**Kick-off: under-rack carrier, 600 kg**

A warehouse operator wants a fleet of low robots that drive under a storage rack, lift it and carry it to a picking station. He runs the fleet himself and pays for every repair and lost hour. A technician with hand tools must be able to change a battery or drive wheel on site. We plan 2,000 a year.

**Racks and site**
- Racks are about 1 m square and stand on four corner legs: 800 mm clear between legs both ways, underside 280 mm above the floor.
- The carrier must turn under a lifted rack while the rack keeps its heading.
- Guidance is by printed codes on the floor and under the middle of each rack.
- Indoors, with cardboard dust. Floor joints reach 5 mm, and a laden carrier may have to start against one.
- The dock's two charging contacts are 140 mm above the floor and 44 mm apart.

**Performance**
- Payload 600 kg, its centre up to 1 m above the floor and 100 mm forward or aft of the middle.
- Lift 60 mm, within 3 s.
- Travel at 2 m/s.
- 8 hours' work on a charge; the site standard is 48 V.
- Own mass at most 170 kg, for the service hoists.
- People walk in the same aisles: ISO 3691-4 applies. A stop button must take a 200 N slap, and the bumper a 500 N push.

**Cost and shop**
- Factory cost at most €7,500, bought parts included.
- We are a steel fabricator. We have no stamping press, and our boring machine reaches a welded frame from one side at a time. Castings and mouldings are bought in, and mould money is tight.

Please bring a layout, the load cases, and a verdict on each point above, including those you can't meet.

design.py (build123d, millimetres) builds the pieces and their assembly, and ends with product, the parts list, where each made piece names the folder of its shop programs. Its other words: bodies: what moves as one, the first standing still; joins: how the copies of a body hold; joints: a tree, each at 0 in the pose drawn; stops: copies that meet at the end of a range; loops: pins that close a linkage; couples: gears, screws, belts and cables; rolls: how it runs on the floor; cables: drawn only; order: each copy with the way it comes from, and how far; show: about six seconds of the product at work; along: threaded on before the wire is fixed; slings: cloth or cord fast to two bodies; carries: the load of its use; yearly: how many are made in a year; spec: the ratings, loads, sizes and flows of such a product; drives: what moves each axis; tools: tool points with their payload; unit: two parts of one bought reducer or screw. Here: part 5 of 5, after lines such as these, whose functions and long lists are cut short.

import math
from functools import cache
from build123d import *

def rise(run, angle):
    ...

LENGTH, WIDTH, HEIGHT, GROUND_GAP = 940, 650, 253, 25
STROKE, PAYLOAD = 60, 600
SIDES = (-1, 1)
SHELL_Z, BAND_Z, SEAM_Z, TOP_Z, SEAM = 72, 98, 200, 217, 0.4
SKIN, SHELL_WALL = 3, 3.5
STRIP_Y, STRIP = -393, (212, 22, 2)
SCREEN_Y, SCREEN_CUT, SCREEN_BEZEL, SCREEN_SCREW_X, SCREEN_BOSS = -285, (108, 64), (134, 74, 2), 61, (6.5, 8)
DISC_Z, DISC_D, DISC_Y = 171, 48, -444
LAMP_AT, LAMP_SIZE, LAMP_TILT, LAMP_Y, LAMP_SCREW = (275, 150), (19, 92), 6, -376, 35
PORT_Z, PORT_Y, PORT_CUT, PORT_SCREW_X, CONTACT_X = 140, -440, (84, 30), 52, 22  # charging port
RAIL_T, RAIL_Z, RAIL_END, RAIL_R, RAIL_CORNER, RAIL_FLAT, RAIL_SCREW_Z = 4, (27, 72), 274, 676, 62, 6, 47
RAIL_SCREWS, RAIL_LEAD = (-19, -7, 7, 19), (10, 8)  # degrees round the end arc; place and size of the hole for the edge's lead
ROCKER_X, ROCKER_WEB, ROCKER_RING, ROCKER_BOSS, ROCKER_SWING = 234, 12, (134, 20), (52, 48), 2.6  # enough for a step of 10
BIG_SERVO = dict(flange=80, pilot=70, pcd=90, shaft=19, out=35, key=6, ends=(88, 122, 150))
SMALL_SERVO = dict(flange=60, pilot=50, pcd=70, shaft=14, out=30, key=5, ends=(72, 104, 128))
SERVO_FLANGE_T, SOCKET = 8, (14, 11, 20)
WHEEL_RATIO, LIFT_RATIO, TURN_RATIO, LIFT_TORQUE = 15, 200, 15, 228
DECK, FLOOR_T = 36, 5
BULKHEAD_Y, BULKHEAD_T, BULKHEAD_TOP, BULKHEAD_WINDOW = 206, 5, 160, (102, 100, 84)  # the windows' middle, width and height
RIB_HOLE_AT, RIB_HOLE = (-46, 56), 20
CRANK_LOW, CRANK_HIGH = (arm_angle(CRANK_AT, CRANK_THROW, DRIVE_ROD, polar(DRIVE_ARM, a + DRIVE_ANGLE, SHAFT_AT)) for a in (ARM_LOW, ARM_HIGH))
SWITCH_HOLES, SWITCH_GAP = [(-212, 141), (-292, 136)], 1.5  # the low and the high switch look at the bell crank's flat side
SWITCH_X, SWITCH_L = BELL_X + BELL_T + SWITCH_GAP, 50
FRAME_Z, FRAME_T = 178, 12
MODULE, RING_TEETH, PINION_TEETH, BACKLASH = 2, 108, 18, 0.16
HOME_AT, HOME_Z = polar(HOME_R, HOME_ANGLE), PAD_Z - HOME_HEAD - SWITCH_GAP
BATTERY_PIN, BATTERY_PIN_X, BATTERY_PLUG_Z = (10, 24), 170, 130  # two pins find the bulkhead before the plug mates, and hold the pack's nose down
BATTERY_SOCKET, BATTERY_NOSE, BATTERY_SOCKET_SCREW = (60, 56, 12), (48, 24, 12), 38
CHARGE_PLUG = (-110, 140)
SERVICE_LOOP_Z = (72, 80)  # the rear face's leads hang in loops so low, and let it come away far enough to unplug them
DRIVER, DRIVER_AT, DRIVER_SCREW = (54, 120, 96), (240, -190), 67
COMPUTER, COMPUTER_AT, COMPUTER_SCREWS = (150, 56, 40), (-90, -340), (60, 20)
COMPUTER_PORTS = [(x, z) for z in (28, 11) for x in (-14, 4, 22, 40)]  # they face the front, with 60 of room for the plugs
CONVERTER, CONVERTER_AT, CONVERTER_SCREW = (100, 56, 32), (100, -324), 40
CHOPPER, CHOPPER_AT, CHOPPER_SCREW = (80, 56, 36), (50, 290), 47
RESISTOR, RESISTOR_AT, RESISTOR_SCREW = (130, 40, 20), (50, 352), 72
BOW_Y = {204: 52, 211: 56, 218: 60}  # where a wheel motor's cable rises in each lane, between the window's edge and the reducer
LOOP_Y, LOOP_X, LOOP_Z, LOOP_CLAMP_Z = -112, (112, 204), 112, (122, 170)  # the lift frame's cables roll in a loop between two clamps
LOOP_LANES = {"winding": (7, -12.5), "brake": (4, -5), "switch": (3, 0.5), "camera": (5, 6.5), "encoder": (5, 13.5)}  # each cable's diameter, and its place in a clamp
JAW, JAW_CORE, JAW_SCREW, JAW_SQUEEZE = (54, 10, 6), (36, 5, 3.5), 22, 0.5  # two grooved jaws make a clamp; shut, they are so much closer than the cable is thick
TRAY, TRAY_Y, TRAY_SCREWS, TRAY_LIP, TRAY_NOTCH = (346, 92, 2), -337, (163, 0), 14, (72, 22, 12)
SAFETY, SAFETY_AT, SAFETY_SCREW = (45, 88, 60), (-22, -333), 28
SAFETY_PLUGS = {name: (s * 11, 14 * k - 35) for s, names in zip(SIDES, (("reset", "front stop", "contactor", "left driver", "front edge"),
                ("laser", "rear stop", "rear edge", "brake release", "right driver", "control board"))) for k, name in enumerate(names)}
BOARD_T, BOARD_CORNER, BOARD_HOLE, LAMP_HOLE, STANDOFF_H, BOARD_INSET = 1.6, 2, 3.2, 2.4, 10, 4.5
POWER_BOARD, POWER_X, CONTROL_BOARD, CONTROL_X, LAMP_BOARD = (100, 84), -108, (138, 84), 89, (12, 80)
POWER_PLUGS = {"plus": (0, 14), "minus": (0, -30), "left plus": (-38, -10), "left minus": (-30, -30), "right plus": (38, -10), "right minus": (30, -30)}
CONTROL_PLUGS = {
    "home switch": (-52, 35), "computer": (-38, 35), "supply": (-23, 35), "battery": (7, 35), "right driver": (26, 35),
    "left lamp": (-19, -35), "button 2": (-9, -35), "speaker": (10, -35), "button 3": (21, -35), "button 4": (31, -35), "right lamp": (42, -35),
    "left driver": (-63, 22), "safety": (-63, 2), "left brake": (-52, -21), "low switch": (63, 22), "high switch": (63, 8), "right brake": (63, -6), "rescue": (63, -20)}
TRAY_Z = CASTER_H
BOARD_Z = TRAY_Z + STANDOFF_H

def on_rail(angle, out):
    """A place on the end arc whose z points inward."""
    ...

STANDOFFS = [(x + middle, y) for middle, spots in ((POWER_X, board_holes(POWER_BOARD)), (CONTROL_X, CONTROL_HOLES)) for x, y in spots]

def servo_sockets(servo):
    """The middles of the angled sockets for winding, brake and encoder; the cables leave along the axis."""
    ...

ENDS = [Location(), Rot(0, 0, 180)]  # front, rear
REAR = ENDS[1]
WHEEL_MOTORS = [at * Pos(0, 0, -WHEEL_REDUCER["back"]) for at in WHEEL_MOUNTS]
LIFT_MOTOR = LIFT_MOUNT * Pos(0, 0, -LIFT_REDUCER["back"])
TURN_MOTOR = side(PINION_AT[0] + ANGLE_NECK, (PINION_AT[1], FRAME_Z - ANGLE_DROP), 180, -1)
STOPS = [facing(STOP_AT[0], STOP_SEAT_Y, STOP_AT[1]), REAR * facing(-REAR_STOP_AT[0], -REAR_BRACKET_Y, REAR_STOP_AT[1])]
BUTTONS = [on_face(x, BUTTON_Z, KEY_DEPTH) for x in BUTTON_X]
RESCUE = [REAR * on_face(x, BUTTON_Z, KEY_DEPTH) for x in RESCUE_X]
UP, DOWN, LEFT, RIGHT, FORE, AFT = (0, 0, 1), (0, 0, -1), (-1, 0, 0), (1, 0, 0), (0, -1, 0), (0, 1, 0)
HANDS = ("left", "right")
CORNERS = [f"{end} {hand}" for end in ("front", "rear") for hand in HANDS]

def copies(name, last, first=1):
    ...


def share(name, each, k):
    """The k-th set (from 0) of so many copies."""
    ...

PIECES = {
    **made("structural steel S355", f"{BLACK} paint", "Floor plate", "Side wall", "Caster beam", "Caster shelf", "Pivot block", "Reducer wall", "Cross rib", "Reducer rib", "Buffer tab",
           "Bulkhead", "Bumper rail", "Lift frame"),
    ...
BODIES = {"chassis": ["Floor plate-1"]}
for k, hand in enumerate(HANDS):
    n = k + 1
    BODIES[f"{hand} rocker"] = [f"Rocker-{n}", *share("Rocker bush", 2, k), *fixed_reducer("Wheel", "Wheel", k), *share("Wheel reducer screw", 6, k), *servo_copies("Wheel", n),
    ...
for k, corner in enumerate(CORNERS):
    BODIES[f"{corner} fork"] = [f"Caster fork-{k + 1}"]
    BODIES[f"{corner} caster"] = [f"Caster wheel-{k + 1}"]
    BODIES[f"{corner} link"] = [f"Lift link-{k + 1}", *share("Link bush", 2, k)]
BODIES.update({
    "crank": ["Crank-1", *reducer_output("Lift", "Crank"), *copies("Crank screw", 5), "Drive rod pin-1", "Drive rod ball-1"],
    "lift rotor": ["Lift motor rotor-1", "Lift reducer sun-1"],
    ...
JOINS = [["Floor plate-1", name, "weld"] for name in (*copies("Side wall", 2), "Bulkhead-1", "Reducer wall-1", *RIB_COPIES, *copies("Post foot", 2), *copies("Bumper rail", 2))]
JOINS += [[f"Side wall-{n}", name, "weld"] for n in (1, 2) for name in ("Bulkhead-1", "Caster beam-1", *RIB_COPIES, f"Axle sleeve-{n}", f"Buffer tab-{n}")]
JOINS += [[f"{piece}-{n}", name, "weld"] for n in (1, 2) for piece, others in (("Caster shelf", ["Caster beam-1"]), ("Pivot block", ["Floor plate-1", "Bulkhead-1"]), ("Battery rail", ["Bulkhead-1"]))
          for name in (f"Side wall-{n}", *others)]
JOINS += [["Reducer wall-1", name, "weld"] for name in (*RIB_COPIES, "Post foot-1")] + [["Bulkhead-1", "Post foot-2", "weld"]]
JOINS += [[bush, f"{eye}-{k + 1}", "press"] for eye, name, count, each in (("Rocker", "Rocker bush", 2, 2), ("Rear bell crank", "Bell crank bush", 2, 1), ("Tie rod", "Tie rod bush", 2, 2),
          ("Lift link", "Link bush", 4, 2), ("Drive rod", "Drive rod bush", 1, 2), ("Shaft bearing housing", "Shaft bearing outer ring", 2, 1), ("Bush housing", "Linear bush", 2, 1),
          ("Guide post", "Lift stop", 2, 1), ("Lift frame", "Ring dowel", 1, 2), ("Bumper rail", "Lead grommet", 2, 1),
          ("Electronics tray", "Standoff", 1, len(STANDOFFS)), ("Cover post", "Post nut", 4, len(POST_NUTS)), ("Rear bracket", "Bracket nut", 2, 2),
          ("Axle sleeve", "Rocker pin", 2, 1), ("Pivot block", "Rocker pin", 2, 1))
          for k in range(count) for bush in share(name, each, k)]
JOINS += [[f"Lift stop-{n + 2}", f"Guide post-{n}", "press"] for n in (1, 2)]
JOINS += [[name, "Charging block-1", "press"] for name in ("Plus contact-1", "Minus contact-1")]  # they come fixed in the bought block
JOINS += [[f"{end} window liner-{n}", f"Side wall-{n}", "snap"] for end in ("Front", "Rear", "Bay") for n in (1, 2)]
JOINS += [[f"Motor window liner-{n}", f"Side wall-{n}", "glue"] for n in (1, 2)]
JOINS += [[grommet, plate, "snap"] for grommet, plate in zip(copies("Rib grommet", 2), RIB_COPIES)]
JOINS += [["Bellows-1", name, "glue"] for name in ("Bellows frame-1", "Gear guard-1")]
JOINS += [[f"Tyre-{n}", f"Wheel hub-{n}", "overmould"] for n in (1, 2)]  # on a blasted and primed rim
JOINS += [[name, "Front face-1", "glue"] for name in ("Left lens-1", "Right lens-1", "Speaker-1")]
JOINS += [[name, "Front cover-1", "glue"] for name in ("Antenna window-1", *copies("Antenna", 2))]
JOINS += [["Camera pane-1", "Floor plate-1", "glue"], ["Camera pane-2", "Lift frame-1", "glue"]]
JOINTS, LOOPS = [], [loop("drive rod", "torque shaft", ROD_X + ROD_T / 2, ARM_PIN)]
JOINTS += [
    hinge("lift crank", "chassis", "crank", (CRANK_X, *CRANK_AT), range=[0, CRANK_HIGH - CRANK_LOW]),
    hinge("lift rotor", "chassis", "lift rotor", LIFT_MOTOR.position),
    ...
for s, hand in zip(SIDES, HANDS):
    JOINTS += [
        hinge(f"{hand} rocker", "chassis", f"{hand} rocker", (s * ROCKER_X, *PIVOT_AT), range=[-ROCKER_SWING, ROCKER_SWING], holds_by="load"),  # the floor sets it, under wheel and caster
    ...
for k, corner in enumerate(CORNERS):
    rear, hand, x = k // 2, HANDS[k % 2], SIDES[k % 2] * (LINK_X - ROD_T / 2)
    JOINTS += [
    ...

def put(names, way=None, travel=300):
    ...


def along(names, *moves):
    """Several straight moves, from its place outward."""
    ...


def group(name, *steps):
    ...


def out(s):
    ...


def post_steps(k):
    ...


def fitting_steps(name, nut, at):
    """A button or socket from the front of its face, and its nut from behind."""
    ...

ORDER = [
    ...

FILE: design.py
    put(copies("Face bracket", 2), UP), put(copies("Face bracket screw", 4), UP), put("Laser scanner-1", UP), put(copies("Laser screw", 4), DOWN, 60),
    *[step for k, s in enumerate(SIDES) for step in (group(f"rear bracket {k + 1}", put(f"Rear bracket-{k + 1}"), put(share("Bracket nut", 2, k), FORE, 80)),
                                                     put(f"@rear bracket {k + 1}", out(s), 150), put(share("Rear bracket screw", 2, k), out(s), 150))],
    group("tray", put("Electronics tray-1"), put(copies("Standoff", len(STANDOFFS)), DOWN, 30), put(["Power board-1", "Control board-1"], UP, 40), put(copies("Board screw", len(STANDOFFS)), UP, 40)),
    put("@tray", UP), put(copies("Tray screw", 2), UP), put("Safety controller-1", UP), put(copies("Safety controller screw", 2), UP),
    put("Lift switch-2", RIGHT, 150), put("Lift switch nut-2", RIGHT, 150),
    *[step for k in range(4) for step in post_steps(k)], put(copies("Cover post screw", 8), UP),
    *[step for k, s in enumerate(SIDES) for step in (put(f"Wheel arch-{k + 1}", out(s), 80), put(share("Arch screw", 2, k), out(s), 60), put(share("Skirt", 2, k), out(s), 60), put(share("Skirt screw", 4, k), out(s), 60))],
    put(copies("Shell", 2), UP),
    group("front face", put("Front face-1"), put("Stop collar-1", FORE, 100), put("Stop button-1", FORE, 100), put("Stop contact block-1", AFT, 100),
          *[step for k, at in enumerate(BUTTONS) for step in fitting_steps(f"Push button-{k + 1}", k + 1, at)],
          put("Speaker-1", AFT, 140), put(copies("Lamp board", 2), AFT, 120), put(copies("Lamp screw", 4), AFT, 120), put(["Left lens-1", "Right lens-1"], FORE, 120)),
    put("@front face", FORE, 200), put(copies("Face screw", 2), FORE, 100),
    put("Stop collar-2", AFT, 100), put("Stop button-2", AFT, 100), along("Stop contact block-2", (FORE, 30), (UP, 300)), along("Isolator-1", (FORE, 40), (LEFT, 5), (UP, 300)), put("Isolator nut-1", AFT, 100),
    group("hood", put("Bellows frame-1"), put("Bellows-1", UP, 60), put("Gear guard-1", UP, 60)), put("@hood", UP, 100), put(copies("Bellows screw", 4) + copies("Guard screw", 4), UP, 80),
    group("pad", put("Pad-1"), put("Home target-1", DOWN, 40)),
    group("front cover", put("Front cover-1"), put("Antenna window-1", UP, 30), put(copies("Antenna", 2), DOWN, 40), put("Screen-1", UP, 60), put(copies("Screen screw", 2), UP, 40)),
    put("@front cover", UP, 100), put("Rear cover-1", UP, 100), put(copies("Cover screw", 8) + copies("Wall top screw", 4), UP, 80),
    put("@pad", UP, 80), put(copies("Pad screw", 8), UP, 60),
    put("Battery-1", AFT), put(copies("Battery screw", 2), AFT, 100),
    group("rear face", put("Rear face-1"), *fitting_steps("Brake release-1", 5, RESCUE[0]), *fitting_steps("Rescue socket-1", 6, RESCUE[1]),
          put(["Charging block-1", "Plus contact-1", "Minus contact-1"], FORE, 140), put(copies("Charging block screw", 2), AFT, 80)),
    put("@rear face", AFT, 200), put(copies("Rear face screw", 4), AFT, 100),
]


def lead(d, finish, *corners):
    """A cable along straight runs with round bends. A body's name among the corners says what carries those after it; the bend before that name hangs free."""
    body, points = "chassis", []
    for corner in corners:
        if isinstance(corner, str):
            body = corner
        else:
            points.append((body, Vector(corner)))
    ways = [(b - a).normalized() for (_, a), (_, b) in zip(points, points[1:])]
    through = [(*points[0], ways[0])]
    for (body, at), (after, _), come, go in zip(points[1:], points[2:], ways, ways[1:]):
        reach = rise(3.5 * d, come.get_angle(go) / 2)
        if (at - come * reach - through[-1][1]).dot(come) > 3 and through[-1][0] == body == after:
            through.append((body, at - come * reach, come))
        if body == after:
            through.append((body, at + go * reach, go))
    if (points[-1][1] - through[-1][1]).length < 3:
        through.pop()
    through.append((*points[-1], ways[-1]))
    return {"d": d, "finish": f"{finish} rubber", "through": [[body, [round(v, 1) for v in at], [round(v, 3) for v in way]] for body, at, way in through]}


def motor_socket(place, servo, k, way):
    x, y, z = servo_sockets(servo)[k]
    return tuple((place * Pos(x, y, z + way * SOCKET[2] / 2)).position)


def plug(name, high):
    """The last two corners of a cable that comes down on a plug of the control board."""
    x, y = CONTROL_PLUGS[name]
    return [(CONTROL_X + x, TRAY_Y + y, z) for z in (high, BOARD_Z + BOARD_T + 7)]


def safety_plug(name, high=191):
    """The same for the safety controller."""
    x, y = SAFETY_PLUGS[name]
    return [(SAFETY_AT[0] + x, SAFETY_AT[1] + y, z) for z in (high, TRAY_Z + TRAY[2] + SAFETY[2] + 6)]


def terminal(s, x, y, high):
    """The same for a servo driver."""
    return [(s * (DRIVER_AT[0] + x), DRIVER_AT[1] + y, z) for z in (high, DECK + DRIVER[2] + 6)]


def power_lug(name):
    x, y = POWER_PLUGS[name]
    return POWER_X + x, TRAY_Y + y, BOARD_Z + 11


def computer_port(k, *high):
    """Straight into a socket from the front; with a height, down behind the face first."""
    x, y, z = COMPUTER_AT[0] + COMPUTER_PORTS[k][0], COMPUTER_AT[1] - COMPUTER[1] / 2 - 4, DECK + COMPUTER_PORTS[k][1]
    front, behind = y - 48 - 8 * (k // 4), -387 - 5 * (k // 4)
    return [*[at for top in high for at in ((x, behind, top), (x, behind, 96), (x, front, 86))], (x, front, z), (x, y, z)]


def converter_socket(k, high):
    x, y, z = CONVERTER_AT[0] - 12 + 14 * k, CONVERTER_AT[1] - CONVERTER[1] / 2 - 4, DECK + 13
    return [(x, y - 32, high), (x, y - 32, z), (x, y, z)]


def battery_lead(x, low):
    """The first two corners of a cable that drops from the battery's socket into the bay below."""
    return [(x, BULKHEAD_Y + BULKHEAD_T + BATTERY_SOCKET[2] / 2, z) for z in (BATTERY_PLUG_Z - BATTERY_SOCKET[1] / 2, low)]


def edge_lead(end):
    """From the back of a safety edge, through the rail."""
    return [tuple((end * on_rail(RAIL_LEAD[0], out)).position) for out in (RAIL_T / 2, -34)]


def behind(at, *depths):
    return [tuple((at * Pos(0, 0, -z)).position) for z in depths]


def service_loop(down, up, y, k):
    """The two low corners of a lead that hangs behind the battery, from x = down to x = up."""
    return [(x, y, SERVICE_LOOP_Z[k]) for x in (down, up)]


def right_loom(lane, *start):
    """Forward under the right wall's saddles, from y = start, and in through its front window."""
    x, z = 219.5 - 5.2 * (lane // 2), 189 - 5.5 * (lane % 2)
    y, low = -357 + 7 * (lane // 2), 172 - 7 * (lane % 2)
    return [*[(x, v, z) for v in start], (x, -290, z), (x + 14, y + 4, low + 3), (170, y, low)]


MOTOR_CABLES = {"winding": "orange", "brake": "black", "encoder": "green"}


def from_lift_frame(name, finish, start, beyond):
    """Through the clamps under the frame and on its hanger, round a hanging loop through the right wall, and up through the clamp there."""
    (d, lane), (inner, outer), z = LOOP_LANES[name], LOOP_X, FRAME_Z - JAW[2]
    x, y, high = inner + lane, LOOP_Y + lane, 160 - lane
    moving = lead(d, finish, "lift frame", *start, (x, 30, z), (x, -16, z), (inner, -70, high), (inner, y, high), (inner, y, LOOP_Z))
    bottom = ["chassis", [(inner + outer) / 2, y, LOOP_Z - (outer - inner) / 2], list(RIGHT)]
    return {**moving, "through": [*moving["through"], bottom, *lead(d, finish, (outer, y, LOOP_Z), (outer, y, beyond[0][2]), *beyond)["through"]]}


# Supply rails
#   48 V, 62 A with all four motors at their rating, 142 A at their peak: battery > its socket > isolator > 125 A fuse > contactor > power board, in 25 mm2 wire
#   48 V, 31 A and up to 73 A peak for each driver: power board > bolted 60 A fuse > M5 lugs > driver, in 10 mm2 wire
#   57 V, 38 A: the drivers' side of the contactor > chopper > 1.5 ohm resistor, in 6 mm2 wire. That is 2.2 kW; a laden stop from 2 m/s returns 1.5 kW at first and 1.5 kJ in all,
#     so it needs neither battery nor contactor
#   24 V, 6 A of the converter's 12.5: 10 A fuse > converter > 7.5 A fuse on the control board > a fuse for each branch: computer 2.5 A, each driver's logic and brake outputs 2 A,
#     safety controller and laser 1.5 A, brake release 2 A, each lamp and switch 0.25 A. It stays on through every stop, so that no encoder loses its count
#   5 V and 3.3 V, 0.5 A: made on the control board for its controller, inertial sensor and CAN transceiver
#   54.75 V, 30 A: charging block with its own fuse > a plug in the battery's charge port, which is dead until the charger is docked
# Loads and inputs
#   Left driver: left wheel motor (20 A, 57 A peak) and lift motor (11 A, limited to 12 A), each with a winding, a 24 V brake and an encoder cable
#   Right driver: right wheel motor and turn motor (11 A, limited to 16 A), likewise; both drivers, the battery and the safety controller are on the control board's CAN bus
#   Wheel brakes, 0.5 A each: the driver's brake output > the resting contacts of a two-pole relay on the control board > brake
#   Control board: push buttons 2 to 4, two lamps, speaker, the turntable's home switch, and two switches that trip shortly before the lift's ends
#   Computer: the laser's readings, both code cameras and the screen, each with supply and data in one cable, and two antennas
# Stop circuit, all in the safety controller
#   Inputs: both stop buttons (two channels, each with its own test pulse), both edges (8.2 kilohm), the laser's two outputs, the control board's heartbeat,
#     the contactor's mirror contact, push button 1 as reset, and the brake release key's second contact
#   Outputs: to each driver safe stop, safe speed and direction, and two channels of torque-off; the contactor's coil; the laser's choice of field
#   Any input makes the motors brake at 1 m/s2, which asks a friction of 0.4 with 600 kg standing 100 forward and 1 m up; at rest, or after 2.3 s at the latest,
#     torque goes off and the brakes close. Only then does a stop button drop the contactor too
#   The laser's field grows with the speed, to 2.5 m at 2 m/s: 2 m of braking, 0.2 of response, 0.07 to the edge and 0.2 to spare. It guards all forward travel, under a rack too
#   Where only an edge guards, in reverse and on the spot, the drivers hold it to a closing speed of 0.05 m/s. It leads the shell by 8 at the ends and by 5 at the sides,
#     and stops the vehicle within 4.3: 2 to switch, 1 in 20 ms of response, and 1.3 of braking. Faster spins are for fenced zones without people
#   A stop by button, edge or heartbeat is latched until reset is pressed and let go, with the mirror contact closed
#   While one edge is pressed, holding reset lets the vehicle creep away from that edge only
# Rescue, which needs no battery, driver or controller
#   The board's 24 V or a pack on the rescue socket, each through a diode > the key's first contact > 2 A fuse > both relays' coils and working contacts > both wheel brakes
#   The key's second contact keeps torque off meanwhile
CABLES = [
    lead(8, "red", *battery_lead(-8, 62), (-60, 246, 54), (-210, 246, 54), (-216, 246, 170), (-230, 320, 166), (-230, 354, 166)),
    lead(8, "red", (-214, 354, 156), (-214, 330, 156), (-208, 258, 156), (-208, 258, 54), (-146, 258, 54), (-146, 417, 53), (-35, 417, 53)),
    lead(8, "red", (-35, 399, 53), (-75, 399, 58), (-75, 360, 72)),
    lead(8, "red", (-75, 304, 72), (-75, 236, 72), (-213, 236, 56), (-213, 230, 187), (-213, -275, 187), (-224, -331, 165), (-150, -329, 160), power_lug("plus")),
    lead(8, "black", *battery_lead(-22, 54), (-120, 226, 54), (-208, 226, 54), (-204, 214, 187), (-204, -275, 187), (-232, -345, 173), (-150, -345, 166), power_lug("minus")),
    lead(5, "red", (-72, 304, 72), (-66, 278, 70), (-30, 278, 60), (7, 278, 60)),
    lead(5, "black", *battery_lead(6, 76), (-24, 250, 76), (-24, 302, 62), (7, 302, 60)),
    *[lead(5, "white", (93, CHOPPER_AT[1] + k * 12, 60), (146 - 4 * k, CHOPPER_AT[1] + k * 12, 60), (146 - 4 * k, RESISTOR_AT[1] - k * 12, 48), (118, RESISTOR_AT[1] - k * 12, 48)) for k in SIDES],
    lead(5, "red", (CONTACT_X, 413, PORT_Z - 4), *service_loop(CONTACT_X, -162, 413, 0), (-162, 413, PORT_Z + 9), (CHARGE_PLUG[0] - 15, 413, PORT_Z + 9)),
    lead(5, "black", (-CONTACT_X, 413, PORT_Z - 4), *service_loop(-CONTACT_X, -154, 413, 1), (-154, 413, PORT_Z - 6), (CHARGE_PLUG[0] - 15, 413, PORT_Z - 6)),
    lead(4, "red", (35, 399, 53), (159, 399, 53), (159, 256, 56), (212, 256, 56), *right_loom(0, 256), *converter_socket(2, 160)),
    lead(4, "black", power_lug("minus"), (-64, -388, 133), (-30, -388, 143), *converter_socket(1, 143)),
    lead(5, "grey", *reversed(converter_socket(0, 151)), *plug("supply", 151)),
    lead(4, "grey", *battery_lead(20, 60), (150, 228, 56), (212, 228, 56), *right_loom(3, 228), *plug("battery", 157)),
    lead(4, "yellow", *behind(STOPS[1], 40, 62), *right_loom(1, 280), (110, -354, 191), *safety_plug("rear stop")),
    lead(3, "yellow", *edge_lead(REAR), (-111, 404, 84), (100, 400, 84), (160, 380, 70), (160, 244, 66), (212, 244, 66), *right_loom(2, 244), (110, -340, 191), *safety_plug("rear edge")),
    lead(3, "red", *behind(RESCUE[1] * Pos(-7, 0), 20), *behind(RESCUE[0] * Pos(7, 0), 20)),
    lead(4, "yellow", *behind(RESCUE[0] * Pos(0, -7), 20), *service_loop(128, 164, 413, 1), (164, 413, 199), (204, 407, 199), *right_loom(4, 330), (110, -326, 191), *safety_plug("brake release")),
    lead(4, "red", *behind(RESCUE[0] * Pos(-7, 0), 20), *service_loop(144, 174, 418, 0), (174, 416, 198), (210, 407, 198), (210, 370, 194), *right_loom(5, 320), *plug("rescue", 160)),
    lead(4, "yellow", (-75, 304, 52), (-75, 284, 52), (-150, 240, 80), (-219.5, 240, 76), (-219.5, 220, 189), (-219.5, -285, 189), (-226, -338, 173), (-170, -338, 175), (-110, -340, 191), *safety_plug("contactor")),
    lead(4, "yellow", (-216, -358, 143), (-216, -340, 143), (-165, -354, 148), (-110, -354, 191), *safety_plug("front stop")),
    lead(3, "yellow", *edge_lead(ENDS[0]), (124, -390, 70), (124, -390, 197), (-52, -390, 197), (-52, -312, 193), *safety_plug("front edge")),
    lead(5, "yellow", (75, -410, 82), (100, -410, 82), (110, -388, 100), (76, -388, 191), *safety_plug("laser")),
    lead(2.5, "yellow", *behind(BUTTONS[0], 28, 42), (-110, -380, 191), *safety_plug("reset")),
    lead(2.5, "grey", *behind(BUTTONS[1], 28, 42), (-50, -400, 158), (66, -400, 158), *plug("button 2", 158)),
    lead(2.5, "grey", *behind(BUTTONS[2], 28, 36), (96, -398, 158), *plug("button 3", 158)),
    lead(2.5, "grey", *behind(BUTTONS[3], 28, 32), (131, -397, 158), (130, -384, 158), *plug("button 4", 158)),
    lead(4, "yellow", *reversed(plug("safety", 189)), *safety_plug("control board", 189)),
    lead(5, "blue", (-15, -410, 82), (-30, -410, 82), (-50, -428, 82), *computer_port(7)),
    lead(5, "blue", (0, 30, 79.5), (0, 56, 76), (RIB_HOLE_AT[0], 56, 60), (RIB_HOLE_AT[0], 20, 56), (RIB_HOLE_AT[0], -66, 56), (RIB_HOLE_AT[0], -100, 38.3), (RIB_HOLE_AT[0], -226, 38.3),
         (RIB_HOLE_AT[0], -262, 56), (RIB_HOLE_AT[0], -302, 56), (-104, -300, 83), (-104, -428, 83), *computer_port(4)),
    lead(4, "grey", *reversed(plug("computer", 181)), (30, -384, 181), *computer_port(1, 175)),
    lead(4, "blue", (0, SCREEN_Y, TOP_Z - 22), (0, SCREEN_Y, 178), (-62, -286, 178), *computer_port(6, 181)),
    *[lead(2, "black", (s * 60, STRIP_Y, TOP_Z - 8), (s * 60, STRIP_Y, 201), *computer_port(k, 201)) for s, k in ((-1, 0), (1, 2))],
    lead(2.5, "grey", (0, DISC_Y + SKIN + 18, DISC_Z), (0, -400, DISC_Z), *plug("speaker", DISC_Z)),
    lead(3, "grey", (SWITCH_X + SWITCH_L, *SWITCH_HOLES[0]), (220, SWITCH_HOLES[0][0], 146), (216, -255, 146), (222, -330, 148), (170, -330, 144), *plug("low switch", 142)),
    lead(3, "grey", (SWITCH_X + SWITCH_L, *SWITCH_HOLES[1]), (238, *SWITCH_HOLES[1]), (238, -340, 140), (215, -340, 140), *plug("high switch", 138)),
    from_lift_frame("switch", "grey", [(*HOME_AT, HOME_Z - SWITCH_L), (*HOME_AT, 156), (70, 146, 160), (118, 146, 165), (118, 70, 170)], [*right_loom(6), *plug("home switch", 163)]),
    from_lift_frame("camera", "blue", [(0, 30, 134.5), (0, 56, 134.5), (70, 56, 166), (118.5, 56, 172)], [(LOOP_X[1], -150, 195), *right_loom(7, -200), (130, -380, 165), *computer_port(5, 165)]),
]
for k, colour in enumerate(("red", "black")):
    pole, y, z = ("plus", "minus")[k], -36 * (1 - k), 184 + 8 * k
    CABLES += [
        lead(6.5, colour, power_lug(f"left {pole}"), (-180, -338 - 10 * k, 130), (-254, -338 - 10 * k, 130), (-254 - 8 * k, -280, z), *terminal(-1, 12, y, z)),
        lead(6.5, colour, power_lug(f"right {pole}"), (-55, -386 - 7 * k, 150), (140, -386 - 7 * k, 150), (172, -345 - 9 * k, 132), (254, -338 - 10 * k, 130), (254 + 8 * k, -280, z), *terminal(1, 12, y, z)),
    ]
for s, hand in zip(SIDES, HANDS):
    across_tray = [(-100, -319, 180), (10, -319, 180)] if s < 0 else []
    CABLES += [
        lead(4, "grey", *reversed(terminal(s, -12, -36, 156)), (s * 228, -262, 150), (s * 220, -328, 138), (s * 165, -328, 146), *across_tray, *plug(f"{hand} driver", 164 - 16 * s)),
        lead(5, "yellow", *reversed(terminal(s, -12, 0, 166)), (s * 234, -262, 152), (s * 226, -328, 151), (s * 165, -330, 158), (s * 110, -318, 191), *safety_plug(f"{hand} driver")),
    ]
    for k, colour in zip(SIDES, ("red", "black")):
        x, z = s * LAMP_AT[0] + k, 182 + k
        down = [(at[0] + k, *at[1:]) for at in plug(f"{hand} lamp", z)]
        CABLES.append(lead(1.6, colour, (x, LAMP_Y + SKIN + BOARD_T + 5.5, LAMP_AT[1]), (x, -350, LAMP_AT[1]), (s * 235, -350, z - 4), (s * 210, -384, z), *down))
    for k, (name, colour) in enumerate(MOTOR_CABLES.items()):  # the bow above the motor gives with the rocker
        (x, y, z), lane = motor_socket(WHEEL_MOTORS[s > 0], BIG_SERVO, k, 1), s * (211 + s * (7 - 7 * k))
        bow = BOW_Y[abs(lane)]
        to_board = [(s * 226, -240, 177), (s * 240, -346, 177), (s * 200, -346, 158), *([(-100, -346, 180), (10, -346, 180)] if s < 0 else []), *plug(f"{hand} brake", 166 - 14 * s)]
        CABLES.append(lead(LOOP_LANES[name][0], colour, f"{hand} rocker", (x, y, z), (s * 170, y, z), (lane, bow, z), (lane, bow, 140), "chassis", (lane, bow, 175), (lane, -54, 175), (s * 224, -84, 175),
                           *(to_board if name == "brake" else terminal(s, -12, 44 - 9 * k, 175))))
for k, (name, colour) in enumerate(MOTOR_CABLES.items()):
    (x, y, z), (d, lane) = motor_socket(LIFT_MOTOR, SMALL_SERVO, k, -1), LOOP_LANES[name]
    CABLES.append(lead(d, colour, (x, y, z), (-208, y, z), (-228, -108, z + 6), (-252, -116, z + 30), (-252, -110, 190), *terminal(-1, 12, 26 + 9 * k, 190)))
    x, y, z = motor_socket(TURN_MOTOR, SMALL_SERVO, k, -1)
    CABLES.append(from_lift_frame(name, colour, [(x, y, z), (max(LOOP_X[0] + lane, x + 20), y - 7, z)], terminal(1, 12, 26 + 9 * k, 201)))

product = {
    "name": "Under-rack lift carrier, 600 kg",
    "yearly": 2000,
    "pieces": PIECES,
    "bodies": BODIES,
    "joins": JOINS,
    "joints": JOINTS,
    "loops": LOOPS,
    "stops": [{"joint": "lift", "at": 0, "between": ["Linear bush-1", "Lift stop-1"]}, {"joint": "lift", "at": STROKE, "between": ["Bush housing-1", "Lift stop-3"]},
              *[{"joint": f"{hand} rocker", "at": at, "between": [f"Rocker-{k + 1}", buffer]} for k, hand in enumerate(HANDS) for at, buffer in zip((ROCKER_SWING, -ROCKER_SWING), share("Rocker buffer", 2, k))]],
    "slings": [["Bellows-1", "chassis", "lift frame"]],
    "couples": [*[{"follows": f"{hand} rotor", "drive": f"{hand} wheel", "ratio": WHEEL_RATIO, "between": [f"Wheel reducer sun-{k + 1}", f"Wheel reducer carrier-{k + 1}"], "unit": True} for k, hand in enumerate(HANDS)],
                {"follows": "lift rotor", "drive": "lift crank", "ratio": LIFT_RATIO, "between": ["Lift reducer sun-1", "Lift reducer carrier-1"], "unit": True},
                {"follows": "pinion", "drive": "turntable", "ratio": -RING_TEETH / PINION_TEETH, "between": ["Pinion-1", "Slewing ring outer-1"]},
                {"follows": "turn rotor", "drive": "pinion", "ratio": TURN_RATIO, "between": ["Turn reducer input-1", "Turn reducer output-1"], "unit": True}],
    "drives": [*[{"joint": f"{hand} wheel", "by": [f"Wheel motor stator-{k + 1}", f"Wheel motor rotor-{k + 1}"], "rated": 33, "peak": 100, "speed": 1200, "brake": True} for k, hand in enumerate(HANDS)],
               {"joint": "lift crank", "by": ["Lift motor stator-1", "Lift motor rotor-1"], "rated": LIFT_TORQUE, "peak": 240, "speed": 90, "brake": True},  # the drivers limit this peak and the next to the reducers' 240 and 25 N m
               {"joint": "turntable", "by": ["Turn motor stator-1", "Turn motor rotor-1"], "rated": 103, "peak": 150, "speed": 200, "brake": True}],
    "rolls": {"along": list(FORE), "wheels": [*[[f"{hand} wheel", f"Tyre-{k + 1}"] for k, hand in enumerate(HANDS)], *[[f"{corner} caster", f"Caster wheel-{k + 1}"] for k, corner in enumerate(CORNERS)]]},
    "tools": [{"on": "Pad-1", "at": [0, 0, HEIGHT], "payload_kg": PAYLOAD}],
    "carries": [{"on": ["Pad-1"], "newtons": round(PAYLOAD * 9.81)}],
    "cables": CABLES,
    "order": ORDER,
    "show": [{"light": True, "seconds": 0.3}, {"move": {"roll": 400}, "seconds": 1.3}, {"move": {"lift crank": CRANK_HIGH - CRANK_LOW}, "seconds": 1.6},
             {"move": {"turntable": 180}, "seconds": 1.6}, {"move": {"roll": 0}, "seconds": 1.3}, {"move": {"lift crank": 0}, "seconds": 1.6}],
    "spec": {"size": [LENGTH, WIDTH, HEIGHT], "grams": 153000, "volts": 48, "run_hours": 8,
             "work": [{"drive": "lift crank", "by": "motor", "out": "lift", "travel": STROKE, "newtons": round(PAYLOAD * 9.81), "rated": 1000 * LIFT_TORQUE}],
             "loads": [{"on": "Stop button-1", "newtons": 200, "way": list(AFT), "at": list(STOPS[0].position)}, {"on": "Safety edge-1", "newtons": 500, "way": list(AFT), "at": [0, -LENGTH / 2, RAIL_SCREW_Z]}]},
}
